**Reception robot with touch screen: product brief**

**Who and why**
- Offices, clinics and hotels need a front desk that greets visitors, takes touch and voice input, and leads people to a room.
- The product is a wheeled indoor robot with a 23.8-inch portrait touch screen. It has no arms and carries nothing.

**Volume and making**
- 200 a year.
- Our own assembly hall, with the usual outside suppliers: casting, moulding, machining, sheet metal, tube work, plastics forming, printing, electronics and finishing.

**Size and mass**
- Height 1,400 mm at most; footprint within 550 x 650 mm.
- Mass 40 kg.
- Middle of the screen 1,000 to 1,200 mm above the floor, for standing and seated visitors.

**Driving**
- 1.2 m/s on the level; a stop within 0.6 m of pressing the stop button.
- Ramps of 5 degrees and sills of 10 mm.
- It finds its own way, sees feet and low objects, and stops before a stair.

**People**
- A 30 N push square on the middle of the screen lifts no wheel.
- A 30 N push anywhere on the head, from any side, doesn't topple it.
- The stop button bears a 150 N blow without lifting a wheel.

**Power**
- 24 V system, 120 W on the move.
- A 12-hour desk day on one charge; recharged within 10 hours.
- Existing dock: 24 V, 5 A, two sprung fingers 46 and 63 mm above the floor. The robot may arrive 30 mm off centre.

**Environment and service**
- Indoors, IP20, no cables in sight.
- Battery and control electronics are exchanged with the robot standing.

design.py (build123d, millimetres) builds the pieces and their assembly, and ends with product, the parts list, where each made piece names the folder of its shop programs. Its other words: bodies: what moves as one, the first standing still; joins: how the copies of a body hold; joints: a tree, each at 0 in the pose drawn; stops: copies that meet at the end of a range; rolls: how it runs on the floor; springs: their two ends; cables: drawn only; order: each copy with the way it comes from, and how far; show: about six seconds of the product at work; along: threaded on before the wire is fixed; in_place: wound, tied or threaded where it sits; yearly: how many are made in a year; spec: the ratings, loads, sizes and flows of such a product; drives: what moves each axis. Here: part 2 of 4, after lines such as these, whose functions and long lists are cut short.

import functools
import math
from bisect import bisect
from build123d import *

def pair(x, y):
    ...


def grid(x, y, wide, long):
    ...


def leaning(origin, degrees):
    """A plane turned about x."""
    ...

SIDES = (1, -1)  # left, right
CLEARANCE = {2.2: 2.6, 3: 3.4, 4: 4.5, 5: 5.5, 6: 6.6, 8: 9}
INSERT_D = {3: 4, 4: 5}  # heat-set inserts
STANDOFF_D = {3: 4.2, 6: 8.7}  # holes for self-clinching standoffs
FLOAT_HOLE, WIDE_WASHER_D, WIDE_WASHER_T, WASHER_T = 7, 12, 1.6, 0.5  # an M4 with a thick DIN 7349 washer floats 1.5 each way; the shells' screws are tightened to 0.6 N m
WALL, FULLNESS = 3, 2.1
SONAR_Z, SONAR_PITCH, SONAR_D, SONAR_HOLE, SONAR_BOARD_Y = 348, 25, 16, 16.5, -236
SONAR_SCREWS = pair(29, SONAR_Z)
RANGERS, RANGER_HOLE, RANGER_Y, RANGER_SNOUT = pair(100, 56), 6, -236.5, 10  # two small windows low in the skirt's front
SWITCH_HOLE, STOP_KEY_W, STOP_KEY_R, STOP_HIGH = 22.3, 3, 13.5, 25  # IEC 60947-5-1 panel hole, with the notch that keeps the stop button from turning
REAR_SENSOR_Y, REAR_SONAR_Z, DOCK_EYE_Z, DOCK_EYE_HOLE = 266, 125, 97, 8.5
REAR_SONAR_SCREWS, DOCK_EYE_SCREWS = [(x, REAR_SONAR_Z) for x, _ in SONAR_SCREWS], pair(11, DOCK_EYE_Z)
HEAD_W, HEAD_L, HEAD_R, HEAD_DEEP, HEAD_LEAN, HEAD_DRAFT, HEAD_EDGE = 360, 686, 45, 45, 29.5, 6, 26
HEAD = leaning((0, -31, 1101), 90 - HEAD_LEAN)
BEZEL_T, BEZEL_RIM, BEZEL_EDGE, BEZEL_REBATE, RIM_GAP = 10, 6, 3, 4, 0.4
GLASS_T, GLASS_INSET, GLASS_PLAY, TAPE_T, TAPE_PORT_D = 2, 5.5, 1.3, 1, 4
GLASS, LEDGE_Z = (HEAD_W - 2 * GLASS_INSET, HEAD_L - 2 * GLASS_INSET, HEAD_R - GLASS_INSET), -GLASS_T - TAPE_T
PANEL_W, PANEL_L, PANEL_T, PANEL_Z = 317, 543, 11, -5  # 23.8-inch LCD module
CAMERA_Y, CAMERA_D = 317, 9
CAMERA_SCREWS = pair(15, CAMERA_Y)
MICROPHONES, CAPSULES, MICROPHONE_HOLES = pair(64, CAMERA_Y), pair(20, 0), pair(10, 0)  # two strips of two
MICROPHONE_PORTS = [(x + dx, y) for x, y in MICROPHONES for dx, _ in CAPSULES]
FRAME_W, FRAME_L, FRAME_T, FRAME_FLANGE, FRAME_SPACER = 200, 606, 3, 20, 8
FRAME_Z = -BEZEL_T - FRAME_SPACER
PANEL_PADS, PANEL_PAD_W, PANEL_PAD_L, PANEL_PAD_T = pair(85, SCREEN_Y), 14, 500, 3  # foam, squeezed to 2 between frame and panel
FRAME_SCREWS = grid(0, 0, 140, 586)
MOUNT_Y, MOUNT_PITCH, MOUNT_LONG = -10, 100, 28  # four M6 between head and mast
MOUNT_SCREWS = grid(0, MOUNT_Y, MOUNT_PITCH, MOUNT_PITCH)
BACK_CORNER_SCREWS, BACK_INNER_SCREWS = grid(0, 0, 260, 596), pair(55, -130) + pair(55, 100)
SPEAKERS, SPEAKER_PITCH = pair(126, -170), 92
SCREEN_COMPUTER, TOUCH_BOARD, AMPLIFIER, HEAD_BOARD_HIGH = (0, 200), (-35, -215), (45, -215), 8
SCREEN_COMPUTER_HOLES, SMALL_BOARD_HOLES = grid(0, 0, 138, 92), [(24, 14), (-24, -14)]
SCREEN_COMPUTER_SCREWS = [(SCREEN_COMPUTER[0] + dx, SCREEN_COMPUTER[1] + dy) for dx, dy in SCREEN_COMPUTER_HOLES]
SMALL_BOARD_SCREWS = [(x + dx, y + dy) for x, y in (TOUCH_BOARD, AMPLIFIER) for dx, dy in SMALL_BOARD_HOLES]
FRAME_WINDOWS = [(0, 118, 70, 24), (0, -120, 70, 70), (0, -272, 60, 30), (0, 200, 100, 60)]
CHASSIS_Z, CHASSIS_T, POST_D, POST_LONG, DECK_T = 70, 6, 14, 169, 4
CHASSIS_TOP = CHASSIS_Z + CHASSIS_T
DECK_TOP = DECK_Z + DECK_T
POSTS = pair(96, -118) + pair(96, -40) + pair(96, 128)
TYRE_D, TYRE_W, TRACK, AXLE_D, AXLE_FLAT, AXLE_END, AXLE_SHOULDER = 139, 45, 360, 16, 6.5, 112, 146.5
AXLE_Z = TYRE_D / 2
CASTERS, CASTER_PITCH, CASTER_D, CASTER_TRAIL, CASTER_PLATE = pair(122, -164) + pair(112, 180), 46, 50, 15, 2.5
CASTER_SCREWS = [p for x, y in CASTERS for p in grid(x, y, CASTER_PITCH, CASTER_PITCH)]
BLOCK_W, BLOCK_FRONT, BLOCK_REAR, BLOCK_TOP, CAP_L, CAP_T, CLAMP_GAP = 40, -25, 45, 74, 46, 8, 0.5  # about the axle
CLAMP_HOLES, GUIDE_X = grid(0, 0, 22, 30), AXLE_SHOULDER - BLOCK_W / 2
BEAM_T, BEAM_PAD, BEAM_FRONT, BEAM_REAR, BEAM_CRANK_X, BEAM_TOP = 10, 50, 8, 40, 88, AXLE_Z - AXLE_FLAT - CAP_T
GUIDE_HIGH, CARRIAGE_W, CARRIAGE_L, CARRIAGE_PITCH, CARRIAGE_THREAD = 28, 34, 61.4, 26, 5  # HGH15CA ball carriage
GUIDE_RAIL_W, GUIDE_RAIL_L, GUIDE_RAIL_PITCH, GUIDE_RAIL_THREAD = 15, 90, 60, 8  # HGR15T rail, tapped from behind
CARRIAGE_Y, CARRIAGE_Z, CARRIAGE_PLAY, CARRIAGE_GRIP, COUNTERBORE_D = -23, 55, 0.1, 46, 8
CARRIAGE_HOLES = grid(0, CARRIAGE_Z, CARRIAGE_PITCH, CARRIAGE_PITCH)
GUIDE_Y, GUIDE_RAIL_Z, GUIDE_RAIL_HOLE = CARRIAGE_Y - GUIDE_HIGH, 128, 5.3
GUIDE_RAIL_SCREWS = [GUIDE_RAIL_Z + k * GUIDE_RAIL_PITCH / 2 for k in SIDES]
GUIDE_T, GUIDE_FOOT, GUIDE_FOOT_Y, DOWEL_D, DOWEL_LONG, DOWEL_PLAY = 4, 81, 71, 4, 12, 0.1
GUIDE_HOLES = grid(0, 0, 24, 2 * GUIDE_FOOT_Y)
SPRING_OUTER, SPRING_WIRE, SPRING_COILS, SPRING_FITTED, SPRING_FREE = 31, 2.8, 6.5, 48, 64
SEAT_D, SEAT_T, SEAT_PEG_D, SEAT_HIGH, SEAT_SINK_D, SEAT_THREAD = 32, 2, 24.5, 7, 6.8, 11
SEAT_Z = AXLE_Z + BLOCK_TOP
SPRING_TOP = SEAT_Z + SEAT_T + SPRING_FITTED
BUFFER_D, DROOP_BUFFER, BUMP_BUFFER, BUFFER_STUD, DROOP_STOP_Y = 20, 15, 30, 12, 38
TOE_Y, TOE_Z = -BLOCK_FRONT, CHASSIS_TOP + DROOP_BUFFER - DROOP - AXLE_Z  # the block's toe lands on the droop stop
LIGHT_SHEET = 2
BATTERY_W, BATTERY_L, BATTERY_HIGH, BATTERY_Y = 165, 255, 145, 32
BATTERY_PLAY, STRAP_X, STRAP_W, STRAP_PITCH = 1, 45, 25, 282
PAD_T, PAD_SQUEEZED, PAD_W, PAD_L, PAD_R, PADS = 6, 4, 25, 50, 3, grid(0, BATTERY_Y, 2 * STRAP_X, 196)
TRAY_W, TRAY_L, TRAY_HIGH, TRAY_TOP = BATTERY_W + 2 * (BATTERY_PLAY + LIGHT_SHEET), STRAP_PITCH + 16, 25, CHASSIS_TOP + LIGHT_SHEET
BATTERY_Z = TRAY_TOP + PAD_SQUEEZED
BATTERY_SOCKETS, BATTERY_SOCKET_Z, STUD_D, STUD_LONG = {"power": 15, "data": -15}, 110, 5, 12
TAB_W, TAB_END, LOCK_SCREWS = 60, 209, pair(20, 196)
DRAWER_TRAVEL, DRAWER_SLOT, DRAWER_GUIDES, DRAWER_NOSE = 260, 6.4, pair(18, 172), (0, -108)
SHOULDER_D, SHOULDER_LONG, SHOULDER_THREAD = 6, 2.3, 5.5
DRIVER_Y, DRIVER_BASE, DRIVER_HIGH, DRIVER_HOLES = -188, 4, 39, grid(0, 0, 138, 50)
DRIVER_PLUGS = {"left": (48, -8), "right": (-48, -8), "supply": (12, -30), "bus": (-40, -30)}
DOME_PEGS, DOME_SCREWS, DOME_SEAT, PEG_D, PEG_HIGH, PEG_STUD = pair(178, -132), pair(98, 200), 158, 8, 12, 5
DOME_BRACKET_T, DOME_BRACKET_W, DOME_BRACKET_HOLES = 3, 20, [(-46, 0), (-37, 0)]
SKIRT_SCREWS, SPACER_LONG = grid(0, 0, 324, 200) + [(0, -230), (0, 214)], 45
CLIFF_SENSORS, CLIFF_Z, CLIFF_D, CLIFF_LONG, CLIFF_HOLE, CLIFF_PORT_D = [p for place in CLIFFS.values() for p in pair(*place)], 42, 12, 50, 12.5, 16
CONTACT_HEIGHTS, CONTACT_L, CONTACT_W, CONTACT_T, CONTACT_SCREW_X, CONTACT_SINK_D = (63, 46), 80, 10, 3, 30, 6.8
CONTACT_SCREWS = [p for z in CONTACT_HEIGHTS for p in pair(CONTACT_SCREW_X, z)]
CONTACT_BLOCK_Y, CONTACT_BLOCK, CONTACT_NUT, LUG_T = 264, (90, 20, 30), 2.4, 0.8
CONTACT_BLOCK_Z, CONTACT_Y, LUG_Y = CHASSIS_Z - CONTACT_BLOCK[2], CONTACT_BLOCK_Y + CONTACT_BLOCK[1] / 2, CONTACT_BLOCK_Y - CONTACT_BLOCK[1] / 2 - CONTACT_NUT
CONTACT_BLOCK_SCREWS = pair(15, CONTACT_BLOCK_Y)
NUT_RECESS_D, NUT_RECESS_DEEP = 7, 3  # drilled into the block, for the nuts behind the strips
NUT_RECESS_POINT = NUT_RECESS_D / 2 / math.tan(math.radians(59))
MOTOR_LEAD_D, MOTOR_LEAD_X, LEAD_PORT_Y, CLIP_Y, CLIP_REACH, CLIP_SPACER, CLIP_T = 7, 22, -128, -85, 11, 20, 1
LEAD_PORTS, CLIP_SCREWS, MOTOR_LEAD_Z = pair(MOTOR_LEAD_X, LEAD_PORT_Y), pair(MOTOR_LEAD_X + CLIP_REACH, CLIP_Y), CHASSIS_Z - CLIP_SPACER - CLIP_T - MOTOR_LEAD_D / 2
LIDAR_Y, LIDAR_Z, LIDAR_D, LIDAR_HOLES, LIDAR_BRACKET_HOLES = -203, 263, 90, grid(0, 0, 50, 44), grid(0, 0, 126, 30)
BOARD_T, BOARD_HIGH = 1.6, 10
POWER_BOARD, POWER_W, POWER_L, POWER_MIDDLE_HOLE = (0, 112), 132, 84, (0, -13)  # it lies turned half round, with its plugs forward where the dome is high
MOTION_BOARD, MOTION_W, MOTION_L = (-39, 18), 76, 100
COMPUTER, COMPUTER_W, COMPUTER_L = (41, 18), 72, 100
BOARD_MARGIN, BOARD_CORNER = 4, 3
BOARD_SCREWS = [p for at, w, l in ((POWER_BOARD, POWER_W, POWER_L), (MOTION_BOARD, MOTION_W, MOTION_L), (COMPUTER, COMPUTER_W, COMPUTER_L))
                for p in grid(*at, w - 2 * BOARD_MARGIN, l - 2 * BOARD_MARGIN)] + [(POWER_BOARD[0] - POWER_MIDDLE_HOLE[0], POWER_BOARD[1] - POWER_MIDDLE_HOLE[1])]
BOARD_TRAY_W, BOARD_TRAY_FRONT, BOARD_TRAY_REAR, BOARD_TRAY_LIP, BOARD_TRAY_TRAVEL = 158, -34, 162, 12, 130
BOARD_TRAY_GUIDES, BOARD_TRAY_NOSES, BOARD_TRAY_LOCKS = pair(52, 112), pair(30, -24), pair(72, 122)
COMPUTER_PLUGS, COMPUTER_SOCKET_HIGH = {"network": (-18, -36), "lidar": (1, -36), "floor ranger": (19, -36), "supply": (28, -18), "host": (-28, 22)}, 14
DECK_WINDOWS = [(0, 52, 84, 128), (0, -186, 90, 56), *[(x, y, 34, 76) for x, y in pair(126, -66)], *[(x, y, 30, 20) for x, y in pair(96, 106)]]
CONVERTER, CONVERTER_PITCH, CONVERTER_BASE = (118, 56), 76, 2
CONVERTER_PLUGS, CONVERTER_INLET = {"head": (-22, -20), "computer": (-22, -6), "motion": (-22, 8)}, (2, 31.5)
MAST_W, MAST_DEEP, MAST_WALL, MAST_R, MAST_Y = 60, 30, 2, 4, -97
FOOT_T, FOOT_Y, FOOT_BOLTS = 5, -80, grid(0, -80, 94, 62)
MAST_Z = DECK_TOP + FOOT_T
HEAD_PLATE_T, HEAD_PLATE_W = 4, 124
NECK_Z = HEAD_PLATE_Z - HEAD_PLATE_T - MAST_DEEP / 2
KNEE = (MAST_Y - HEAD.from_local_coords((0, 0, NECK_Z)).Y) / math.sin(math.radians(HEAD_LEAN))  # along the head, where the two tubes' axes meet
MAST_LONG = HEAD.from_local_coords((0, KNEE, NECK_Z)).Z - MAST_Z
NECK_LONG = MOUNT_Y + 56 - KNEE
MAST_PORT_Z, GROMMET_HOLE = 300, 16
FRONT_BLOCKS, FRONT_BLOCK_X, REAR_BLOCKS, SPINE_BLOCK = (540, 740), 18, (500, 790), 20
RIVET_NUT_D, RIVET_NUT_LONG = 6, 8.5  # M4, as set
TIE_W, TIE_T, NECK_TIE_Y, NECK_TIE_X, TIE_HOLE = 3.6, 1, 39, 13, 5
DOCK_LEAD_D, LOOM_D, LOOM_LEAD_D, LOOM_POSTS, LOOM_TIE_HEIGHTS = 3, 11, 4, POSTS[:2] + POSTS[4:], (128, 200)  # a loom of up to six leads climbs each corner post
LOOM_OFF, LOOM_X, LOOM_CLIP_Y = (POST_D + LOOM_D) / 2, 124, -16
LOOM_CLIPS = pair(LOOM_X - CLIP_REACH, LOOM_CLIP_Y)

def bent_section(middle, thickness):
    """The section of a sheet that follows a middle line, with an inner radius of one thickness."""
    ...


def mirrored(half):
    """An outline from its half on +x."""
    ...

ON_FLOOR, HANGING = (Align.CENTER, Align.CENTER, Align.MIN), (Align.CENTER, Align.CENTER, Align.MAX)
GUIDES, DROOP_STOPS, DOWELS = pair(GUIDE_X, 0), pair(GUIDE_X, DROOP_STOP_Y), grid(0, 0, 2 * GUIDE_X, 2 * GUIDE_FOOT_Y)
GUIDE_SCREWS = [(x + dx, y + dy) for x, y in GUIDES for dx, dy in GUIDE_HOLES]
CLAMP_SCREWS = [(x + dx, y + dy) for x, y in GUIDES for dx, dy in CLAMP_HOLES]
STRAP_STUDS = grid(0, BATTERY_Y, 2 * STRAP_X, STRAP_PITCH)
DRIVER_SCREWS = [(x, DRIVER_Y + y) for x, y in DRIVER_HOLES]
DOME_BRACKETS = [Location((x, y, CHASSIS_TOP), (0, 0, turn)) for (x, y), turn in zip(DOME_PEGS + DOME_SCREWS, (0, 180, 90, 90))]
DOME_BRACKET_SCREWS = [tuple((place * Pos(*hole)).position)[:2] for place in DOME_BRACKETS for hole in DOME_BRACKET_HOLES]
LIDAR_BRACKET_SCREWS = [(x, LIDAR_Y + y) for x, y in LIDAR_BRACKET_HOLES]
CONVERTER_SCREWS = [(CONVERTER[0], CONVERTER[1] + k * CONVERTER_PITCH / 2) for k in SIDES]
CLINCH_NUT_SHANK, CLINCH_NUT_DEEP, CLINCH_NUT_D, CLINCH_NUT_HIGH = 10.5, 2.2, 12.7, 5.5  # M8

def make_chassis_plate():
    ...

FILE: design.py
def make_deck():
    with BuildPart() as deck:
        with BuildSketch() as outline:
            Polygon(*mirrored([(74, -230), (112, -166), (160, -124), (160, 40), (154, 96), (108, 138)]), align=None)
            fillet(outline.vertices(), 10)
            for x, y, wide, long in DECK_WINDOWS:
                with Locations((x, y)):
                    RectangleRounded(wide, long, 8, mode=Mode.SUBTRACT)
            for d, places in ((4, LIDAR_BRACKET_SCREWS + CONVERTER_SCREWS + LOOM_CLIPS), (5, BOARD_TRAY_GUIDES + BOARD_TRAY_NOSES + BOARD_TRAY_LOCKS), (CLEARANCE[6], POSTS), (CLINCH_NUT_SHANK, FOOT_BOLTS)):
                with Locations(places):
                    Circle(d / 2, mode=Mode.SUBTRACT)
        extrude(amount=DECK_T)
    return deck.part


POST_THREAD, POST_DRILL = 15, 20


def make_deck_post():
    tip = 2.5 / math.tan(math.radians(59))
    with BuildPart() as post:
        Cylinder(POST_D / 2, POST_LONG, align=ON_FLOOR)
        chamfer(post.edges().filter_by(GeomType.CIRCLE), 0.5)
        for end, way in ((0, 1), (POST_LONG, -1)):
            with BuildSketch(Plane.XZ):
                Polygon(*[(r, end + way * z) for r, z in ((0, 0), (3.3, 0), (3, 0.3), (3, POST_THREAD), (2.5, POST_THREAD), (2.5, POST_DRILL), (0, POST_DRILL + tip))], align=None)
            revolve(axis=Axis.Z, mode=Mode.SUBTRACT)
    return post.part


def make_guide_bracket():
    """An arch over the axle block, on the chassis: the rail stands on its front leg, and the spring bears on its top. Two dowels set the wheel's toe and track."""
    t = GUIDE_T
    leg, top = t / 2 - GUIDE_Y, SPRING_TOP - CHASSIS_TOP + t / 2
    with BuildPart() as bracket:
        extrude(Plane.YZ * bent_section(mirrored([(GUIDE_FOOT, t / 2), (leg, t / 2), (leg, top)]), t), amount=BLOCK_W / 2, both=True)
        ends = bracket.edges().filter_by(Axis.Z).group_by(Axis.Y)
        fillet(ends[0] + ends[-1], 4)
        Hole(CLEARANCE[6] / 2)
        with BuildSketch():
            with Locations(GUIDE_HOLES):
                Circle(CLEARANCE[5] / 2)
            with Locations((0, -GUIDE_FOOT_Y)):
                Circle((DOWEL_D + DOWEL_PLAY) / 2)
            with Locations((0, GUIDE_FOOT_Y)):
                SlotCenterToCenter(3, DOWEL_D + DOWEL_PLAY, rotation=90)
        extrude(amount=t, mode=Mode.SUBTRACT)
        with Locations(Plane.XZ.offset(-GUIDE_Y)), Locations([(0, z - CHASSIS_TOP) for z in GUIDE_RAIL_SCREWS]):
            Cylinder(GUIDE_RAIL_HOLE / 2, t, align=ON_FLOOR, mode=Mode.SUBTRACT)
    return bracket.part


CLAMP_THREAD, BLOCK_BOTTOM = 19, CLAMP_GAP - AXLE_FLAT


def make_axle_block():
    """About the axle, whose shoulder stops on its side. The cap presses on the axle's flat, and stands clear of the block."""
    with BuildPart() as block:
        with BuildSketch(Plane.YZ):
            Polygon((BLOCK_FRONT, BLOCK_BOTTOM), (TOE_Y, BLOCK_BOTTOM), (TOE_Y, TOE_Z), (BLOCK_REAR, TOE_Z), (BLOCK_REAR, BLOCK_TOP), (BLOCK_FRONT, BLOCK_TOP), align=None)
            with Locations((0, -10)):
                SlotCenterToCenter(20, AXLE_D, rotation=90, mode=Mode.SUBTRACT)
        extrude(amount=BLOCK_W / 2, both=True)
        with Locations((0, CARRIAGE_Y)):  # a channel that squares it on the carriage
            Box(CARRIAGE_W + CARRIAGE_PLAY, 10, 4 * BLOCK_TOP, align=(Align.CENTER, Align.MAX, Align.CENTER), mode=Mode.SUBTRACT)
        with Locations(Plane.XZ.offset(-CARRIAGE_Y - CARRIAGE_GRIP)), Locations(CARRIAGE_HOLES):
            Cylinder(CLEARANCE[4] / 2, CARRIAGE_GRIP, align=ON_FLOOR, mode=Mode.SUBTRACT)
            Cylinder(COUNTERBORE_D / 2, BLOCK_REAR, align=HANGING, mode=Mode.SUBTRACT)
        with Locations((0, 0, BLOCK_BOTTOM)), Locations(CLAMP_HOLES):
            Cylinder(3, CLAMP_THREAD, align=ON_FLOOR, mode=Mode.SUBTRACT)
            Cylinder(2.5, CLAMP_THREAD + 3, align=ON_FLOOR, mode=Mode.SUBTRACT)
        with Locations((0, 0, BLOCK_TOP)):
            Cylinder(1.5, SEAT_THREAD, align=HANGING, mode=Mode.SUBTRACT)
            Cylinder(1.25, SEAT_THREAD + 2, align=HANGING, mode=Mode.SUBTRACT)
    return block.part


def make_axle_cap():
    with BuildPart() as cap:
        Box(BLOCK_W, CAP_L, CAP_T, align=HANGING)
        with Locations(CLAMP_HOLES):
            Hole(CLEARANCE[6] / 2)
    return cap.part


def make_axle_beam():
    """It ties both axle blocks into one axle, which rises and falls but can't tilt, so the tyres bear a side push on their whole track. It is cranked behind the motors' leads."""
    end, inner = AXLE_SHOULDER, AXLE_SHOULDER - BLOCK_W
    with BuildPart() as beam:
        with BuildSketch() as outline:
            Polygon(*mirrored([(BEAM_CRANK_X, BEAM_FRONT), (inner, -BEAM_PAD / 2), (end, -BEAM_PAD / 2), (end, BEAM_PAD / 2), (inner + 8, BEAM_PAD / 2), (BEAM_CRANK_X, BEAM_REAR)]), align=None)
            fillet(outline.vertices(), 5)
            with Locations(CLAMP_SCREWS):
                Circle(CLEARANCE[6] / 2, mode=Mode.SUBTRACT)
        extrude(amount=-BEAM_T)
    return beam.part


def make_spring_seat():
    with BuildPart() as seat:
        with BuildSketch(Plane.XZ):
            Polygon((CLEARANCE[3] / 2, 0), (SEAT_D / 2, 0), (SEAT_D / 2, SEAT_T), (SEAT_PEG_D / 2, SEAT_T), (SEAT_PEG_D / 2, SEAT_HIGH - 1), (SEAT_PEG_D / 2 - 1, SEAT_HIGH),
                    (SEAT_SINK_D / 2, SEAT_HIGH), (CLEARANCE[3] / 2, SEAT_HIGH - (SEAT_SINK_D - CLEARANCE[3]) / 2), align=None)
        revolve(axis=Axis.Z)
    return seat.part


def make_wheel_spring():
    with BuildPart() as spring:
        with BuildSketch():
            Circle(SPRING_OUTER / 2)
            Circle(SPRING_OUTER / 2 - SPRING_WIRE, mode=Mode.SUBTRACT)
        extrude(amount=SPRING_FITTED)
    return spring.part


def make_dome_bracket():
    """About the tapped hole for the dome's peg or screw, on the chassis."""
    t = DOME_BRACKET_T
    top = DOME_SEAT - CHASSIS_TOP - t / 2
    with BuildPart() as bracket:
        extrude(Plane.XZ * bent_section([(-53, t / 2), (-22, t / 2), (-22, top), (7, top)], t), amount=DOME_BRACKET_W / 2, both=True)
        ends = bracket.edges().filter_by(Axis.Z).group_by(Axis.X)
        fillet(ends[0] + ends[-1], 6)
        Hole(4 / 2)
        with Locations(DOME_BRACKET_HOLES):
            Hole(CLEARANCE[4] / 2)
    return bracket.part


def drawer_cuts(guides, travel, noses):
    """Slots for the shoulder screws that guide a drawer, and notches with a lead-in for those that hold its nose down at home."""
    with BuildSketch() as cuts:
        with Locations([(x, y - travel / 2) for x, y in guides]):
            SlotCenterToCenter(travel, DRAWER_SLOT, rotation=90)
        with Locations(noses):
            Circle(DRAWER_SLOT / 2)
            Polygon(*mirrored([(DRAWER_SLOT, -10), (DRAWER_SLOT / 2, -4), (DRAWER_SLOT / 2, 0)]), align=None)
    return cuts.sketch


def make_battery_tray():
    """A drawer on three shoulder screws. The slots' ends stop it at home and drawn out, where the screws' heads keep it from tipping; its tab has the two lock screws and a lip to pull by."""
    t = LIGHT_SHEET
    side, lip = (TRAY_W - t) / 2, TAB_END - BATTERY_Y
    with BuildPart() as tray:
        extrude(Plane.XZ * bent_section([(-side, TRAY_HIGH), (-side, t / 2), (side, t / 2), (side, TRAY_HIGH)], t), amount=TRAY_L / 2, both=True)
        fillet(tray.edges().filter_by(Axis.X).group_by(Axis.Z)[-1], 8)
        extrude(Plane.YZ * bent_section([(TRAY_L / 2, t / 2), (lip, t / 2), (lip, TRAY_HIGH)], t), amount=TAB_W / 2, both=True)
        fillet(tray.edges().filter_by(Axis.Y).group_by(Axis.Y)[-1].group_by(Axis.Z)[-1], 8)
        with BuildSketch(Plane(origin=(0, -BATTERY_Y))):
            add(drawer_cuts(DRAWER_GUIDES, DRAWER_TRAVEL, [DRAWER_NOSE]))
            for d, places in ((STUD_D, STRAP_STUDS), (CLEARANCE[5], LOCK_SCREWS)):
                with Locations(places):
                    Circle(d / 2)
        extrude(amount=t, mode=Mode.SUBTRACT)
    return tray.part


STRAP_TOP = BATTERY_Z + BATTERY_HIGH + PAD_SQUEEZED


def make_battery_strap():
    t = LIGHT_SHEET
    leg, top, end = BATTERY_L / 2 + BATTERY_PLAY + t / 2, STRAP_TOP - TRAY_TOP + t / 2, TRAY_L / 2
    with BuildPart() as strap:
        extrude(Plane.YZ * bent_section([(-end, t / 2), (-leg, t / 2), (-leg, top), (leg, top), (leg, t / 2), (end, t / 2)], t), amount=STRAP_W / 2, both=True)
        ends = strap.edges().filter_by(Axis.Z).group_by(Axis.Y)
        fillet(ends[0] + ends[-1], 4)
        with Locations((0, STRAP_PITCH / 2), (0, -STRAP_PITCH / 2)):
            Hole(CLEARANCE[5] / 2)
    return strap.part


def make_battery_pad():
    with BuildPart() as pad:
        with BuildSketch():
            RectangleRounded(PAD_W, PAD_L, PAD_R)
        extrude(amount=PAD_T)
    return pad.part


def make_lidar_bracket():
    t = LIGHT_SHEET
    top = LIDAR_Z - DECK_TOP - t / 2
    with BuildPart() as bracket:
        extrude(Plane.XZ * bent_section([(-70, t / 2), (-50, t / 2), (-50, top), (50, top), (50, t / 2), (70, t / 2)], t), amount=29, both=True)
        ends = bracket.edges().filter_by(Axis.Z).group_by(Axis.X)
        fillet(ends[0] + ends[-1], 6)
        with Locations(LIDAR_HOLES):
            Hole(CLEARANCE[3] / 2)
        with Locations(LIDAR_BRACKET_HOLES):
            Hole(CLEARANCE[4] / 2)
    return bracket.part


def make_contact_block():
    """It hangs under the chassis, out of the battery's way."""
    with BuildPart() as block:
        Box(*CONTACT_BLOCK, align=ON_FLOOR)
        with Locations(Plane.XZ), Locations([(x, z - CONTACT_BLOCK_Z) for x, z in CONTACT_SCREWS]):
            Hole(CLEARANCE[3] / 2)
            with Locations((0, 0, -CONTACT_BLOCK[1] / 2)):
                Cylinder(NUT_RECESS_D / 2, NUT_RECESS_DEEP, align=ON_FLOOR, mode=Mode.SUBTRACT)
                with Locations((0, 0, NUT_RECESS_DEEP)):
                    Cone(NUT_RECESS_D / 2, 0, NUT_RECESS_POINT, align=ON_FLOOR, mode=Mode.SUBTRACT)
        with Locations([(x, 0) for x, _ in CONTACT_BLOCK_SCREWS]):
            Hole(CLEARANCE[5] / 2)
    return block.part


def make_dock_contact():
    """A strip that lies flush with the skirt: the dock's sprung fingers find it 35 to either side. A nut behind it makes each screw fast, so no plastic bears the contact's pressure."""
    with BuildPart() as contact:
        Box(CONTACT_L, CONTACT_W, CONTACT_T, align=ON_FLOOR)
        with Locations((0, 0, CONTACT_T)), Locations(pair(CONTACT_SCREW_X, 0)):
            CounterSinkHole(CLEARANCE[3] / 2, CONTACT_SINK_D / 2, counter_sink_angle=90)
    return contact.part


def make_board_tray():
    """A second drawer, on the deck: it brings both boards and the navigation computer out through the hatch. Its lip is turned down, to pull by."""
    t = LIGHT_SHEET
    lip = BOARD_TRAY_REAR - t / 2
    with BuildPart() as tray:
        extrude(Plane.YZ * bent_section([(BOARD_TRAY_FRONT, t / 2), (lip, t / 2), (lip, t - BOARD_TRAY_LIP)], t), amount=BOARD_TRAY_W / 2, both=True)
        fillet(tray.edges().filter_by(Axis.Z).group_by(Axis.Y)[0] + tray.edges().filter_by(Axis.Y).group_by(Axis.Z)[0], 3)
        with BuildSketch():
            add(drawer_cuts(BOARD_TRAY_GUIDES, BOARD_TRAY_TRAVEL, BOARD_TRAY_NOSES))
            for d, places in ((STANDOFF_D[3], BOARD_SCREWS), (CLEARANCE[5], BOARD_TRAY_LOCKS)):
                with Locations(places):
                    Circle(d / 2)
        extrude(amount=t, mode=Mode.SUBTRACT)
    return tray.part


def board_holes(wide, long):
    return grid(0, 0, wide - 2 * BOARD_MARGIN, long - 2 * BOARD_MARGIN)


def make_board(wide, long, more_holes=()):
    with BuildPart() as board:
        with BuildSketch():
            RectangleRounded(wide, long, BOARD_CORNER)
            with Locations(*board_holes(wide, long), *more_holes):
                Circle(1.6, mode=Mode.SUBTRACT)
        extrude(amount=BOARD_T)
    return board.part


def make_power_board():
    return make_board(POWER_W, POWER_L, [POWER_MIDDLE_HOLE])


def make_motion_board():
    return make_board(MOTION_W, MOTION_L)


# ---- Mast and head frame


def mast_section():
    with BuildSketch() as section:
        RectangleRounded(MAST_W, MAST_DEEP, MAST_R)
        RectangleRounded(MAST_W - 2 * MAST_WALL, MAST_DEEP - 2 * MAST_WALL, MAST_R - MAST_WALL, mode=Mode.SUBTRACT)
    return section.sketch


FRONT_SCREWS = [p for z in FRONT_BLOCKS for p in pair(FRONT_BLOCK_X, z - MAST_Z)]
DRIVER_PORT_D = WIDE_WASHER_D + 1


def make_mast_tube():
    with BuildPart() as tube:
        extrude(mast_section(), amount=MAST_LONG + 10)
        split(bisect_by=leaning((0, 0, MAST_LONG), -HEAD_LEAN / 2), keep=Keep.BOTTOM)
        with Locations((0, 0, MAST_PORT_Z - MAST_Z)):
            Cylinder(GROMMET_HOLE / 2, MAST_W + 2, rotation=(0, 90, 0), mode=Mode.SUBTRACT)
        with Locations(Plane.XZ):
            with Locations(FRONT_SCREWS):
                Cylinder(FLOAT_HOLE / 2, MAST_DEEP, align=ON_FLOOR, mode=Mode.SUBTRACT)
                Cylinder(DRIVER_PORT_D / 2, MAST_DEEP, align=HANGING, mode=Mode.SUBTRACT)
            with Locations([(0, z - MAST_Z) for z in REAR_BLOCKS]):
                Cylinder(RIVET_NUT_D / 2, MAST_DEEP, align=HANGING, mode=Mode.SUBTRACT)
    return tube.part


def make_neck_tube():
    with BuildPart() as tube:
        extrude(Plane.XY.offset(-10) * mast_section(), amount=NECK_LONG + 10)
        split(bisect_by=leaning((0, 0, 0), HEAD_LEAN / 2), keep=Keep.TOP)
        with Locations(Plane.XZ):
            with Locations((0, SPINE_BLOCK - KNEE)):
                Cylinder(RIVET_NUT_D / 2, MAST_DEEP, align=HANGING, mode=Mode.SUBTRACT)
            with Locations(pair(NECK_TIE_X, NECK_TIE_Y - KNEE)):
                Cylinder(TIE_HOLE / 2, MAST_DEEP, align=HANGING, mode=Mode.SUBTRACT)
    return tube.part


def make_mast_foot():
    with BuildPart() as foot:
        with BuildSketch():
            with Locations((0, FOOT_Y)):
                RectangleRounded(120, 88, 13)
            with Locations(FOOT_BOLTS):
                Circle(CLEARANCE[8] / 2, mode=Mode.SUBTRACT)
            with Locations((0, MAST_Y)):
                Circle(7, mode=Mode.SUBTRACT)  # drain
        extrude(amount=FOOT_T)
    return foot.part


def make_head_plate():
    with BuildPart() as plate:
        with BuildSketch():
            RectangleRounded(HEAD_PLATE_W, HEAD_PLATE_W, 12)
            with GridLocations(MOUNT_PITCH, MOUNT_PITCH, 2, 2):
                Circle(CLEARANCE[6] / 2, mode=Mode.SUBTRACT)
        extrude(amount=-HEAD_PLATE_T)
    return plate.part

def make_head_frame():
    side = (FRAME_W - FRAME_T) / 2
    with BuildPart() as frame:
        extrude(Plane.XZ * bent_section([(-side, -FRAME_FLANGE), (-side, -FRAME_T / 2), (side, -FRAME_T / 2), (side, -FRAME_FLANGE)], FRAME_T), amount=FRAME_L / 2, both=True)
        fillet(frame.edges().filter_by(Axis.X).group_by(Axis.Z)[0], 5)
        with BuildSketch():
            for x, y, wide, long in FRAME_WINDOWS:
                with Locations((x, y)):
                    RectangleRounded(wide, long, 8)
            for d, places in ((CLEARANCE[4], FRAME_SCREWS), (STANDOFF_D[6], MOUNT_SCREWS), (STANDOFF_D[3], BACK_INNER_SCREWS + SCREEN_COMPUTER_SCREWS + SMALL_BOARD_SCREWS)):
                with Locations(places):
                    Circle(d / 2)
        extrude(amount=-FRAME_T, mode=Mode.SUBTRACT)
    return frame.part


def make_panel_pad():
    with BuildPart() as pad:
        with BuildSketch():
            RectangleRounded(PANEL_PAD_W, PANEL_PAD_L, PAD_R)
        extrude(amount=PANEL_PAD_T)
    return pad.part


# ---- Bought: 5.5-inch hub servo motor, about its axis with z outward and the axle's flat toward +x


def turned(*outline):
    """A ring or disc about z from its (radius, z) outline."""
    with BuildPart() as part:
        with BuildSketch(Plane.XZ):
            Polygon(*outline, align=None)
        revolve(axis=Axis.Z)
    return part.part


def tube_of(inner, outer, low, high):
    return turned((inner / 2, low), (outer / 2, low), (outer / 2, high), (inner / 2, high))


DRUM_D, STACK = 118, 10  # the drum turns on two 6003-2RS, 17 x 35 x 10


def make_motor_stator():
    """The hollow axle, the laminated core with 18 teeth, the bearings' inner rings and the encoder board."""
    end, shoulder = AXLE_END - TRACK / 2, AXLE_SHOULDER - TRACK / 2
    with BuildPart() as stator:
        add(turned((4, end), (AXLE_D / 2 - 0.5, end), (AXLE_D / 2 - 0.02, end + 0.5), (AXLE_D / 2 - 0.02, shoulder), (8.5, shoulder), (8.5, -20), (11.4, -20), (11.4, -10), (10, -10), (10, -3), (27, -3),
                   (27, -STACK), (33, -STACK), (33, STACK), (27, STACK), (27, 3), (10, 3), (10, 9), (11.4, 9), (11.4, 19), (0, 19), (0, -6), (4, -6)))
        with BuildSketch():
            with PolarLocations(40.5, 18):
                Rectangle(17, 6)
            with PolarLocations(49.75, 18):
                Rectangle(2.5, 14)
        extrude(amount=STACK, both=True)
        with Locations((AXLE_FLAT, 0, end)):
            Box(4, AXLE_D, shoulder - end, align=(Align.MIN, Align.CENTER, Align.MIN), mode=Mode.SUBTRACT)
        add(tube_of(40, 54, -9.6, -8))
    return stator.part


def make_motor_winding():
    with BuildPart() as winding:
        with PolarLocations(41, 18):
            Box(13, 11, 2 * STACK + 8)
        add(tube_of(68, 74, -STACK - 5, -STACK - 3))
        with PolarLocations(41, 18):
            Box(13, 6, 2 * STACK, mode=Mode.SUBTRACT)
    return winding.part


def make_motor_rotor():
    """The drum with its 20 magnets, the screwed end cover and the bearings' outer rings."""
    half = TYRE_W / 2
    with BuildPart() as rotor:
        add(turned((9, -half), (DRUM_D / 2, -half), (DRUM_D / 2, half), (0, half), (0, 20), (11.6, 20), (11.6, 9), (21, 9), (21, 18.5), (55, 18.5), (55, -18.5), (21, -18.5), (21, -10), (11.6, -10), (11.6, -20.5), (9, -20.5)))
        with PolarLocations(53.6, 20):
            Box(3.2, 13, 2 * STACK)
        with Locations((0, 0, -half)), PolarLocations(54, 6):
            Cylinder(3, 1.5, align=HANGING)
    return rotor.part


def make_tyre():
    with BuildPart() as tyre:
        with BuildSketch(Plane.XZ) as section:
            with Locations(((TYRE_D + DRUM_D) / 4, 0)):
                Rectangle((TYRE_D - DRUM_D) / 2, TYRE_W)
            fillet(section.vertices().group_by(Axis.X)[-1], 8)
            with Locations((TYRE_D / 2, 7), (TYRE_D / 2, -7)):
                Rectangle(3, 2, mode=Mode.SUBTRACT)
        revolve(axis=Axis.Z)
    return tyre.part


# ---- Bought: 15 mm ball guide, upright, from the rail's back along y


def guide_rail_section(play=0):
    half = GUIDE_RAIL_W / 2 + play
    with BuildSketch() as section:
        Polygon(*mirrored([(half, 0), (half, 5 + play), (half - 2, 7 + play), (half - 2, 10 - play), (half, 12 - play), (half, GUIDE_RAIL_W + play)]), align=None)
    return section.sketch


def make_guide_rail():
    with BuildPart() as rail:
        extrude(guide_rail_section(), amount=GUIDE_RAIL_L / 2, both=True)
        with Locations(Plane.XZ), Locations([(0, z - GUIDE_RAIL_Z) for z in GUIDE_RAIL_SCREWS]):
            Cylinder(2.5, GUIDE_RAIL_THREAD, align=HANGING, mode=Mode.SUBTRACT)
    return rail.part


def make_guide_carriage():
    """A steel body between two end caps."""
    with BuildPart() as carriage:
        for wide, high, long in ((CARRIAGE_W, GUIDE_HIGH, 39.4), (CARRIAGE_W - 1, GUIDE_HIGH - 0.5, CARRIAGE_L)):
            with Locations((0, (high + 4.3) / 2)):
                Box(wide, high - 4.3, long)
        extrude(guide_rail_section(0.03), amount=CARRIAGE_L, both=True, mode=Mode.SUBTRACT)
        with Locations(Plane.XZ.offset(-GUIDE_HIGH)), GridLocations(CARRIAGE_PITCH, CARRIAGE_PITCH, 2, 2):
            Cylinder(2, CARRIAGE_THREAD, align=ON_FLOOR, mode=Mode.SUBTRACT)
    return carriage.part


# ---- Bought: 50 mm plate caster, from its mounting face down

CASTER_DROP = CHASSIS_Z - CASTER_D / 2


def make_caster_plate():
    with BuildPart() as plate:
        with BuildSketch():
            RectangleRounded(60, 60, 7)
            with GridLocations(CASTER_PITCH, CASTER_PITCH, 2, 2):
                Circle(CLEARANCE[5] / 2, mode=Mode.SUBTRACT)
        extrude(amount=-CASTER_PLATE)
        add(turned((0, -2), (20, -2), (20, -8), (5, -8), (5, -13.2), (9, -13.2), (9, -16), (0, -16)))  # ball race and king pin
    return plate.part


def make_caster_fork():
    with BuildPart() as fork:
        with BuildSketch(Plane.YZ) as cheek:
            Polygon((-14, -10), (-10, -22), (CASTER_TRAIL - 4, -CASTER_DROP - 9), (CASTER_TRAIL + 10, -CASTER_DROP - 5), (15, -10), align=None)
            fillet(cheek.vertices().group_by(Axis.Y)[:2][0] + cheek.vertices().group_by(Axis.Y)[1], 4)
        extrude(amount=13, both=True)
        Box(22, 80, 140, mode=Mode.SUBTRACT)
        add(tube_of(10.2, 40, -13, -8.1))
        with Locations((0, CASTER_TRAIL, -CASTER_DROP)):
            Cylinder(3, 29, rotation=(0, 90, 0))
    return fork.part


def make_caster_wheel():
    with BuildPart() as wheel:
        Cylinder(CASTER_D / 2, 20)
        fillet(wheel.edges().filter_by(GeomType.CIRCLE), 4)
        Cylinder(7, 21.6)
        Hole(3.05)
    return wheel.part


# ---- Bought: sensors, electronics and switches


def unit(body, *features, holes=(), d=3.2, plate=None):
    """A bought module: boxes (x, y, z, wide, long, high) for its body, sockets and large parts, and fixing holes."""
    with BuildPart() as part:
        for x, y, z, wide, long, high in (body, *features):
            with Locations((x, y, z)):
                Box(wide, long, high, align=ON_FLOOR)
        if holes:
            with Locations(list(holes)):
                Hole(d / 2)
    return part.part


LIDAR_BASE = 22


def make_lidar_base():
    with BuildPart() as base:
        add(turned((0, 0), (LIDAR_D / 2, 0), (LIDAR_D / 2, LIDAR_BASE - 2), (LIDAR_D / 2 - 2, LIDAR_BASE), (10, LIDAR_BASE), (10, LIDAR_BASE + 6), (13, LIDAR_BASE + 6), (13, LIDAR_BASE + 9), (0, LIDAR_BASE + 9)))
        with Locations((0, LIDAR_D / 2, 7)):
            Box(12, 8, 7)  # socket
        with Locations(LIDAR_HOLES):
            Cylinder(1.5, 7, align=ON_FLOOR, mode=Mode.SUBTRACT)
    return base.part


def make_lidar_head():
    with BuildPart() as head:
        add(turned((10.1, 0.3), (41, 0.3), (41, 16), (38, 19), (0, 19), (0, 9.2), (13.2, 9.2), (13.2, 5.9), (10.1, 5.9)))
        with Locations(Plane.XZ.offset(34)), Locations(pair(12, 10)):  # emitter and receiver
            Cylinder(4.5, 10, align=ON_FLOOR, mode=Mode.SUBTRACT)
    return head.part


def make_sonar():
    with BuildPart() as sonar:
        add(unit((0, 0, -BOARD_T, 66, 22, BOARD_T), (0, 0, -8, 12, 6, 7), holes=[(x, 0) for x, _ in SONAR_SCREWS]))
        with Locations(pair(SONAR_PITCH / 2, 0)):
            Cylinder(SONAR_D / 2, 14, align=ON_FLOOR)
        with Locations((0, 0, 14)), Locations(pair(SONAR_PITCH / 2, 0)):
            Cylinder(SONAR_D / 2 - 1.5, 2, mode=Mode.SUBTRACT)
    return sonar.part


def make_dock_eye():
    with BuildPart() as eye:
        add(unit((0, 0, -BOARD_T, 30, 14, BOARD_T), (0, 0, -8, 12, 6, 7), holes=[(x, 0) for x, _ in DOCK_EYE_SCREWS]))
        Cylinder(DOCK_EYE_HOLE / 2 - 0.25, 12.5, align=ON_FLOOR)
    return eye.part


def make_ranger():
    with BuildPart() as ranger:
        add(unit((0, 0, -BOARD_T, 12, 12, BOARD_T), (0, 6, -BOARD_T - 1, 7, 4, BOARD_T + 2)))
        Cylinder(RANGER_HOLE / 2 - 0.05, RANGER_SNOUT, align=ON_FLOOR)
    return ranger.part


def make_floor_ranger():
    with BuildPart() as ranger:
        add(unit((0, 0, -BOARD_T, 36, 12, BOARD_T), (0, 0, -7, 9, 4, 6)))
        Cylinder(RANGER_HOLE / 2 - 0.05, RANGER_SNOUT, align=ON_FLOOR)
    return ranger.part


def make_cliff_sensor():
    return turned((0, 0.5), (4, 0.5), (4, 0), (CLIFF_D / 2, 0), (CLIFF_D / 2, CLIFF_LONG - 6), (4.5, CLIFF_LONG - 6), (4.5, CLIFF_LONG), (0, CLIFF_LONG))


def make_battery():
    with BuildPart() as battery:
        Box(BATTERY_W, BATTERY_L, BATTERY_HIGH, align=ON_FLOOR)
        fillet(battery.edges(), 4)
        for name, wide in (("power", 18), ("data", 10)):  # XT60 and RS-485 sockets
            with Locations((BATTERY_SOCKETS[name], BATTERY_L / 2, BATTERY_SOCKET_Z)):
                Box(wide, 16, 10)
    return battery.part


def make_servo_driver():
    return unit((0, 0, 0, 150, 97, DRIVER_BASE), (0, 0, 0, 126, 97, DRIVER_HIGH - 8), *[(x, y, DRIVER_HIGH - 8, 22, 10, 8) for x, y in DRIVER_PLUGS.values()], holes=DRIVER_HOLES, d=CLEARANCE[4])


def make_converter():
    return unit((0, 0, 0, 20, CONVERTER_PITCH + 10, CONVERTER_BASE), (0, 0, 0, 60, 62, 22), (*CONVERTER_INLET, 12, 12, 5, 8), *[(x, y, 22, 10, 10, 8) for x, y in CONVERTER_PLUGS.values()],
                holes=[(0, k * CONVERTER_PITCH / 2) for k in SIDES], d=CLEARANCE[4])


def make_navigation_computer():
    fins = [(x, 10, 6, 1.5, 56, 14) for x in range(-20, 21, 5)]
    sockets = [(x, y, 1, *((16, 16) if name == "network" else (12, 8)), COMPUTER_SOCKET_HIGH - 1) for name, (x, y) in COMPUTER_PLUGS.items()]
    return unit((0, 0, 0, COMPUTER_W, COMPUTER_L, BOARD_T), (0, 10, 1, 42, 56, 5), *fins, *sockets, holes=board_holes(COMPUTER_W, COMPUTER_L))


def make_screen_computer():
    sockets = [(15, -44, 1, 16, 12, 9), (-15, -44, 1, 10, 12, 9), (-45, -46, 1, 32, 8, 5), (45, -46, 1, 24, 8, 5), (0, 46, 1, 12, 8, 5), *[(x, y, 1, 10, 8, 5) for x, y in pair(45, 46) + pair(68, 0)]]
    return unit((0, 0, 0, 146, 100, BOARD_T), (0, 5, 1, 40, 40, 4), *[(x, 5, 5, 1.5, 40, 5) for x in range(-18, 19, 6)], *sockets, holes=SCREEN_COMPUTER_HOLES)


def make_small_board():
    return unit((0, 0, 0, 56, 36, BOARD_T), (0, 0, 1, 12, 12, 3), (0, 14, 1, 12, 8, 5), (0, -14, 1, 30, 8, 4), holes=[(-x, y) for x, y in SMALL_BOARD_HOLES])


def make_camera():
    with BuildPart() as camera:
        add(unit((0, 0, -BOARD_T, 38, 20, BOARD_T), (0, -5, -6, 10, 5, 5), holes=[(x, 0) for x, _ in CAMERA_SCREWS], d=2.4))
        Cylinder(CAMERA_D / 2 - 0.25, 7.5, align=ON_FLOOR)
        with Locations((0, 0, 7.5)):
            Cylinder(2.5, 1, mode=Mode.SUBTRACT)
    return camera.part


def make_microphone_strip():
    return unit((0, 0, -BOARD_T, 50, 14, BOARD_T), (0, -3, -6, 8, 5, 5), *[(x, 0, -3, 4, 3, 2) for x, _ in CAPSULES], holes=MICROPHONE_HOLES, d=2.4)


def make_speaker():
    with BuildPart() as speaker:
        with BuildSketch():
            RectangleRounded(40, 104, 6)
        extrude(amount=18)
        with BuildSketch():
            SlotOverall(70, 30, rotation=90)
        extrude(amount=3, mode=Mode.SUBTRACT)
        with Locations((0, SPEAKER_PITCH / 2), (0, -SPEAKER_PITCH / 2)):
            Cylinder(1.5, 8, align=ON_FLOOR, mode=Mode.SUBTRACT)
    return speaker.part


def make_antenna():
    return unit((0, 0, 0, 12, 46, 1))


def make_lcd_panel():
    with BuildPart() as panel:
        with BuildSketch():
            RectangleRounded(PANEL_W, PANEL_L, 3)
        extrude(amount=-PANEL_T)
    return panel.part


def make_touch_glass():
    with BuildPart() as glass:
        with BuildSketch():
            RectangleRounded(*GLASS)
            with Locations(MICROPHONE_PORTS):
                Circle(0.6, mode=Mode.SUBTRACT)
        extrude(amount=-GLASS_T)
    return glass.part


def make_stop_button():
    with BuildPart() as button:
        add(turned((0, -20), (10, -20), (10, -10), (11, -10), (11, 0), (14.5, 0), (14.5, 5), (8, 5), (8, STOP_HIGH - 9), (16, STOP_HIGH - 9), (16, STOP_HIGH - 4), (12, STOP_HIGH - 1), (0, STOP_HIGH)))
        Box(STOP_KEY_W - 0.4, STOP_KEY_R - 1, 1.5, align=(Align.CENTER, Align.MIN, Align.MAX))
    return button.part


def make_push_switch():
    return turned((0, -30), (10, -30), (10, -12), (11, -12), (11, 0), (12.5, 0), (12.5, 1), (11.5, 2), (9, 2), (9, 3), (0, 3))


def make_charge_socket():
    return turned((0, -18), (6, -18), (6, -10), (8, -10), (8, 0), (10, 0), (10, 2), (8, 2), (8, 7), (6.5, 7), (6.5, -4), (0, -4))


# ---- Standard parts


def make_screw(d, long, head="cap"):
    """ISO 4762 cap, ISO 7380 button or ISO 10642 countersunk screw."""
    wide, high = {"cap": {3: (5.5, 3), 4: (7, 4), 5: (8.5, 5), 6: (10, 6), 8: (13, 8)}, "button": {3: (5.7, 1.65), 4: (7.6, 2.2), 5: (9.5, 2.75), 6: (10.5, 3.3)}, "countersunk": {3: (6.72, 0)}}[head][d]
    crown = {"cap": [(d / 2, 0), (wide / 2, 0), (wide / 2, 0.9 * high), (0.45 * wide, high)],
             "button": [(d / 2, 0), (wide / 2, 0), (wide / 2, 0.15 * high), (0.42 * wide, 0.6 * high), (0.24 * wide, high)],
             "countersunk": [(d / 2, (d - wide) / 2), (wide / 2, 0)]}[head]
    with BuildPart() as screw:
        add(turned((0, -long), (0.39 * d, -long), (d / 2, 0.12 * d - long), *crown, (0, high)))
        with BuildSketch(Plane.XY.offset(high)):
            RegularPolygon((0.4 if head == "cap" else 0.32) * d, 6, major_radius=False)
        extrude(amount=-0.4 * d, mode=Mode.SUBTRACT)
    return screw.part


def make_tapping_screw():
    with BuildPart() as screw:
        add(turned((0, -6.5), (0.2, -6.5), (1.1, -4.75), (1.1, 0), (2.1, 0), (2.1, 1), (1.4, 1.8), (0, 1.8)))
        with Locations((0, 0, 1.8)), PolarLocations(0, 2, angular_range=180):
            Box(2, 0.5, 2, mode=Mode.SUBTRACT)
    return screw.part


def make_nut(d, flats, high):
    with BuildPart() as nut:
        with BuildSketch():
            RegularPolygon(flats / 2, 6, major_radius=False)
        extrude(amount=high)
        Hole(d / 2)
    return nut.part


def make_lock_nut(d, flats, hexagon, high):
    with BuildPart() as nut:
        add(make_nut(d, flats, hexagon))
        add(turned((d / 2, hexagon), (0.47 * flats, hexagon), (0.4 * flats, high), (d / 2, high)))
    return nut.part


def make_pin(d, long):
    return turned((0, 0), (0.4 * d, 0), (d / 2, 0.1 * d), (d / 2, long - 0.1 * d), (0.4 * d, long), (0, long))


def make_dome_peg():
    """From its shoulder."""
    with BuildPart() as peg:
        add(turned((0, -PEG_STUD), (2, -PEG_STUD), (2, 0), (PEG_D / 2, 0), (PEG_D / 2, PEG_HIGH / 2), (PEG_D / 4, PEG_HIGH), (0, PEG_HIGH)))
        with BuildSketch(Plane.XY.offset(PEG_HIGH)):
            RegularPolygon(1.25, 6, major_radius=False)
        extrude(amount=-3, mode=Mode.SUBTRACT)
    return peg.part


def make_stud():
    return turned((0, 0), (STUD_D / 2, 0), (STUD_D / 2, STUD_LONG - 0.6), (STUD_D / 2 - 0.6, STUD_LONG), (0, STUD_LONG))


def make_shoulder_screw():
    """From the shoulder's foot."""
    top = SHOULDER_LONG + 2.5
    with BuildPart() as screw:
        add(turned((0, -SHOULDER_THREAD), (2.5, -SHOULDER_THREAD), (2.5, 0), (SHOULDER_D / 2, 0), (SHOULDER_D / 2, SHOULDER_LONG), (5.5, SHOULDER_LONG), (5.5, top - 0.5), (5, top), (0, top)))
        with BuildSketch(Plane.XY.offset(top)):
            RegularPolygon(1.5, 6, major_radius=False)
        extrude(amount=-2, mode=Mode.SUBTRACT)
    return screw.part


def make_p_clip(d):
    """From its screw, with the loop toward -x and its top on z = 0."""
    with BuildPart() as clip:
        with BuildSketch(Plane.XZ):
            with Locations((-CLIP_REACH, 0)):
                Rectangle(CLIP_REACH + 5, 2 * CLIP_T, align=(Align.MIN, Align.MAX))
            with Locations((-CLIP_REACH, -CLIP_T - d / 2)):
                Circle(d / 2 + CLIP_T)
                Circle(d / 2, mode=Mode.SUBTRACT)
        extrude(amount=5, both=True)
        Hole(CLEARANCE[4] / 2)
    return clip.part


def make_clinch_nut():
    """From the sheet's face, with its shank pressed into the sheet."""
    shank, head = CLINCH_NUT_SHANK / 2, CLINCH_NUT_D / 2
    return turned((4, -CLINCH_NUT_DEEP), (shank, -CLINCH_NUT_DEEP), (shank, 0), (head, 0), (head, CLINCH_NUT_HIGH), (4, CLINCH_NUT_HIGH))


def make_rivet_nut():
    """As set: the shank has folded into a bead behind the tube's wall."""
    r, t = RIVET_NUT_D / 2, MAST_WALL
    return turned((2.3, 0.8), (4.5, 0.8), (4.5, 0), (r, 0), (r, -t), (4, -t), (4, -t - 1.3), (r, -t - 1.3), (r, -RIVET_NUT_LONG), (2, -RIVET_NUT_LONG), (2, -3), (2.3, -3))


LUG_LONG, LUG_BARREL = 16, 4.6


def make_ring_lug():
    with BuildPart() as lug:
        with BuildSketch():
            Circle(3.3)
            Rectangle(LUG_LONG, 4, align=(Align.MIN, Align.CENTER))
            Circle(1.6, mode=Mode.SUBTRACT)
        extrude(amount=LUG_T)
        with BuildSketch(Plane.YZ.offset(LUG_LONG)):
            with Locations((0, LUG_BARREL / 2 + 0.1)):
                Circle(LUG_BARREL / 2)
                Circle(DOCK_LEAD_D / 2, mode=Mode.SUBTRACT)
        extrude(amount=-8)
    return lug.part


def make_cable_tie(*circles):
    """Drawn tight round circles (x, y, diameter), with its lock on the -x side."""
    def loop(grown):
        with BuildSketch() as hull:
            for x, y, d in circles:
                with Locations((x, y)):
                    Circle(d / 2 + grown)
            make_hull()
        return hull.sketch

    with BuildPart() as tie:
        extrude(loop(TIE_T) - loop(0), amount=TIE_W / 2, both=True)
        with Locations((min(x - d / 2 for x, _, d in circles) - 0.2, 0)):
            Box(4, 5, TIE_W + 2, align=(Align.MAX, Align.CENTER, Align.CENTER))
    return tie.part


def make_spacer(d, flats, long, stud):
    """A hexagon spacer with a stud below and a thread above."""
    with BuildPart() as spacer:
        with BuildSketch():
            RegularPolygon(flats / 2, 6, major_radius=False)
        extrude(amount=long)
        Cylinder(d / 2, stud, align=HANGING)
        with Locations((0, 0, long)):
            Cylinder(d / 2, min(3 * d, long - 2), align=HANGING, mode=Mode.SUBTRACT)
    return spacer.part


def make_insert(d, long):
    return tube_of(d, INSERT_D[d], -long, 0)


def make_standoff(d, long):
    return tube_of(d, STANDOFF_D[d], 0, long)


def make_buffer(high):
    return turned((0, -BUFFER_STUD), (3, -BUFFER_STUD), (3, 0), (BUFFER_D / 2, 0), (BUFFER_D / 2, high), (0, high))


def make_grommet(wall):
    return turned((6, -wall - 1.5), (9, -wall - 1.5), (9, -wall), (GROMMET_HOLE / 2, -wall), (GROMMET_HOLE / 2, 0), (10, 0), (10, 1.5), (6, 1.5))


# ---- Places

FLIP = Rot(0, 180, 0)


def on(places, z, flip=False, plane=Plane.XY):
    return [plane.location * Pos(x, y, z) * (FLIP if flip else Location()) for x, y in places]


def in_head(places, z, flip=False):
    return on(places, z, flip, HEAD)


def across(x, y, z, side):
    """Local z points along side * x, local x down."""
    return Plane((x, y, z), (0, 0, -1), (side, 0, 0)).location


def rearward(x, y, z):
    return Plane((x, y, z), (1, 0, 0), (0, 1, 0)).location


def forward(x, y, z):
    return Plane((x, y, z), (1, 0, 0), (0, -1, 0)).location


def each_side(places, z):
    """Those on the right are turned half round."""
    return [Location((x, y, z), (0, 0, 0 if x > 0 else 180)) for x, y in places]


WHEELS = [across(side * TRACK / 2, 0, AXLE_Z, side) for side in SIDES]
FRONT_SCREW_PLACES = [(x, MAST_Z + z) for x, z in FRONT_SCREWS]
HEAD_BOARD_SCREWS = SCREEN_COMPUTER_SCREWS + SMALL_BOARD_SCREWS
HEAD_BOARD_Z, BACK_INSIDE = FRAME_Z - HEAD_BOARD_HIGH, WALL - HEAD_DEEP
KNEE_AT = HEAD.from_local_coords((0, KNEE, NECK_Z))
LUGS = CONTACT_SCREWS[::2]

if __name__ == "__main__":
    cap, button, countersunk = (functools.cache(functools.partial(make_screw, head=head)) for head in ("cap", "button", "countersunk"))
    guide_bracket, rail, carriage, block, axle_cap, dowel = make_guide_bracket(), make_guide_rail(), make_guide_carriage(), make_axle_block(), make_axle_cap(), make_pin(DOWEL_D, DOWEL_LONG)
    stator, winding, rotor, tyre = make_motor_stator(), make_motor_winding(), make_motor_rotor(), make_tyre()
    seat, spring, bump_stop, droop_stop = make_spring_seat(), make_wheel_spring(), make_buffer(BUMP_BUFFER), make_buffer(DROOP_BUFFER)
    caster_plate, caster_fork, caster_wheel = make_caster_plate(), make_caster_fork(), make_caster_wheel()
    post, pad, strap, dome_bracket, contact, stud, shoulder_screw = make_deck_post(), make_battery_pad(), make_battery_strap(), make_dome_bracket(), make_dock_contact(), make_stud(), make_shoulder_screw()
    lock_nut, strap_nut, contact_nut, sensor_nut = make_lock_nut(6, 10, 5.2, 7), make_lock_nut(5, 8, 4.7, 6.2), make_nut(3, 5.5, CONTACT_NUT), make_nut(CLIFF_D, 17, 4)
    clinch_nut, rivet_nut, panel_nut = make_clinch_nut(), make_rivet_nut(), make_nut(22, 27, 5)
    lug, p_clip, clip_spacer, grommet, chassis_grommet = make_ring_lug(), make_p_clip(MOTOR_LEAD_D), make_spacer(4, 7, CLIP_SPACER, 6), make_grommet(MAST_WALL), make_grommet(CHASSIS_T)
    sonar, ranger, cliff_sensor = make_sonar(), make_ranger(), make_cliff_sensor()
    loom_tie, loom_clip, peg, push_switch = make_cable_tie((0, 0, POST_D), (LOOM_OFF, 0, LOOM_D)), make_p_clip(LOOM_D), make_dome_peg(), make_push_switch()
    wide_washer, washer = tube_of(4.3, WIDE_WASHER_D, 0, WIDE_WASHER_T), tube_of(3.2, 7, 0, WASHER_T)
    neck_tie = make_cable_tie(*[(x, k * (NECK_TIE_X - 1.5), 2) for x in (1, MAST_WALL + 5) for k in SIDES])
    long_spacer, board_spacer, back_spacer, frame_spacer = make_spacer(4, 7, SPACER_LONG, 6), make_standoff(3, BOARD_HIGH), make_spacer(3, 5.5, -BACK_INSIDE - BEZEL_T, 5), tube_of(4.3, 8, 0, FRAME_SPACER)
    insert_4, short_insert_4, insert_3, short_insert_3 = make_insert(4, 8), make_insert(4, 5), make_insert(3, 5), make_insert(3, 4)
    mount_standoff, back_standoff, board_standoff = make_standoff(6, MOUNT_LONG), make_standoff(3, FRAME_Z - BACK_INSIDE), make_standoff(3, HEAD_BOARD_HIGH)
    panel_pad, microphone, speaker, antenna, small_board, tapping = make_panel_pad(), make_microphone_strip(), make_speaker(), make_antenna(), make_small_board(), make_tapping_screw()
    assembly = Compound(children=[
        Pos(0, 0, CHASSIS_Z) * make_chassis_plate(),  # Chassis plate-1
        *[place * caster_plate for place in on(CASTERS, CHASSIS_Z)],  # Caster plate
        *[place * caster_fork for place in on(CASTERS, CHASSIS_Z)],  # Caster fork
        *[across(x, y + CASTER_TRAIL, CASTER_D / 2, 1) * caster_wheel for x, y in CASTERS],  # Caster wheel
        *[place * button(5, 8) for place in on(CASTER_SCREWS, CHASSIS_Z - CASTER_PLATE, True)],  # Caster screw
        *[place * dowel for place in on(DOWELS, CHASSIS_Z)],  # Guide dowel
        *[place * guide_bracket for place in on(GUIDES, CHASSIS_TOP)],  # Guide bracket
        *[place * cap(5, 10) for place in on(GUIDE_SCREWS, CHASSIS_TOP + GUIDE_T)],  # Guide bracket screw
        *[Pos(x, GUIDE_Y, GUIDE_RAIL_Z) * rail for x, _ in GUIDES],  # Guide rail
        *[forward(x, GUIDE_Y - GUIDE_T, z) * cap(5, 10) for x, _ in GUIDES for z in GUIDE_RAIL_SCREWS],  # Guide rail screw
        *[Pos(x, GUIDE_Y, AXLE_Z + CARRIAGE_Z) * carriage for x, _ in GUIDES],  # Guide carriage
        *[place * block for place in on(GUIDES, AXLE_Z)],  # Axle block
        *[rearward(x + dx, CARRIAGE_Y + CARRIAGE_GRIP, AXLE_Z + dz) * cap(4, 50) for x, _ in GUIDES for dx, dz in CARRIAGE_HOLES],  # Carriage screw
        *[place * axle_cap for place in on(GUIDES, AXLE_Z - AXLE_FLAT)],  # Axle cap
        Pos(0, 0, BEAM_TOP) * make_axle_beam(),  # Axle beam-1
        *[place * cap(6, 35) for place in on(CLAMP_SCREWS, BEAM_TOP - BEAM_T, True)],  # Clamp screw
        *[place * stator for place in WHEELS],  # Motor stator
        *[place * winding for place in WHEELS],  # Motor winding
        *[place * rotor for place in WHEELS],  # Motor rotor
        *[place * tyre for place in WHEELS],  # Tyre
        *[place * seat for place in on(GUIDES, SEAT_Z)],  # Spring seat
        *[place * countersunk(3, 16) for place in on(GUIDES, SEAT_Z + SEAT_HIGH)],  # Seat screw
        *[place * spring for place in on(GUIDES, SEAT_Z + SEAT_T)],  # Wheel spring
        *[place * bump_stop for place in on(GUIDES, SPRING_TOP, True)],  # Bump stop
        *[place * lock_nut for place in on(GUIDES, SPRING_TOP + GUIDE_T)],  # Bump stop nut
        *[place * droop_stop for place in on(DROOP_STOPS, CHASSIS_TOP)],  # Droop stop
        *[place * clip_spacer for place in on(CLIP_SCREWS, CHASSIS_Z, True)],  # Clip spacer
        *[place * p_clip for place in each_side(CLIP_SCREWS, CHASSIS_Z - CLIP_SPACER)],  # Motor lead clip
        *[place * button(4, 8) for place in on(CLIP_SCREWS, CHASSIS_Z - CLIP_SPACER - 2 * CLIP_T, True)],  # Clip screw
        *[place * chassis_grommet for place in on(LEAD_PORTS, CHASSIS_TOP)],  # Chassis grommet
        *[place * cliff_sensor for place in on(CLIFF_SENSORS, CLIFF_Z)],  # Cliff sensor
        *[place * sensor_nut for place in on(CLIFF_SENSORS, CHASSIS_TOP) + on(CLIFF_SENSORS, CHASSIS_Z, True)],  # Sensor nut
        Pos(0, BATTERY_Y, CHASSIS_TOP) * make_battery_tray(),  # Battery tray-1
        *[place * stud for place in on(STRAP_STUDS, CHASSIS_TOP)],  # Strap stud

        *[place * shoulder_screw for place in on(DRAWER_GUIDES + [DRAWER_NOSE], CHASSIS_TOP) + on(BOARD_TRAY_GUIDES + BOARD_TRAY_NOSES, DECK_TOP)],  # Drawer screw
        *[place * cap(5, 8) for place in on(LOCK_SCREWS, TRAY_TOP) + on(BOARD_TRAY_LOCKS, DECK_TOP + LIGHT_SHEET)],  # Lock screw
        *[place * pad for z in (TRAY_TOP, STRAP_TOP - PAD_T) for place in on(PADS, z)],  # Battery pad
        Pos(0, BATTERY_Y, BATTERY_Z) * make_battery(),  # Battery-1
        *[place * strap for place in on(pair(STRAP_X, BATTERY_Y), TRAY_TOP)],  # Battery strap
        *[place * strap_nut for place in on(STRAP_STUDS, TRAY_TOP + LIGHT_SHEET)],  # Strap nut
        Pos(0, DRIVER_Y, CHASSIS_TOP) * make_servo_driver(),  # Servo driver-1
        *[place * cap(4, 8) for place in on(DRIVER_SCREWS, CHASSIS_TOP + DRIVER_BASE)],  # Driver screw
        Pos(0, CONTACT_BLOCK_Y, CONTACT_BLOCK_Z) * make_contact_block(),  # Contact block-1
        *[place * cap(5, 35) for place in on(CONTACT_BLOCK_SCREWS, CONTACT_BLOCK_Z, True)],  # Contact block screw
        *[rearward(0, CONTACT_Y, z) * contact for z in CONTACT_HEIGHTS],  # Dock contact
        *[rearward(x, CONTACT_Y + CONTACT_T, z) * countersunk(3, 30) for x, z in CONTACT_SCREWS],  # Contact screw
        *[rearward(x, y, z) * contact_nut for y in (LUG_Y, CONTACT_Y - CONTACT_NUT) for x, z in CONTACT_SCREWS],  # Contact nut
        *[forward(x, LUG_Y, z) * lug for x, z in LUGS],  # Ring lug
        *[forward(x, LUG_Y - LUG_T, z) * contact_nut for x, z in LUGS],  # Lug nut
        *[place * dome_bracket for place in DOME_BRACKETS],  # Dome bracket
        *[place * cap(4, 8) for place in on(DOME_BRACKET_SCREWS, CHASSIS_TOP + DOME_BRACKET_T)],  # Dome bracket screw
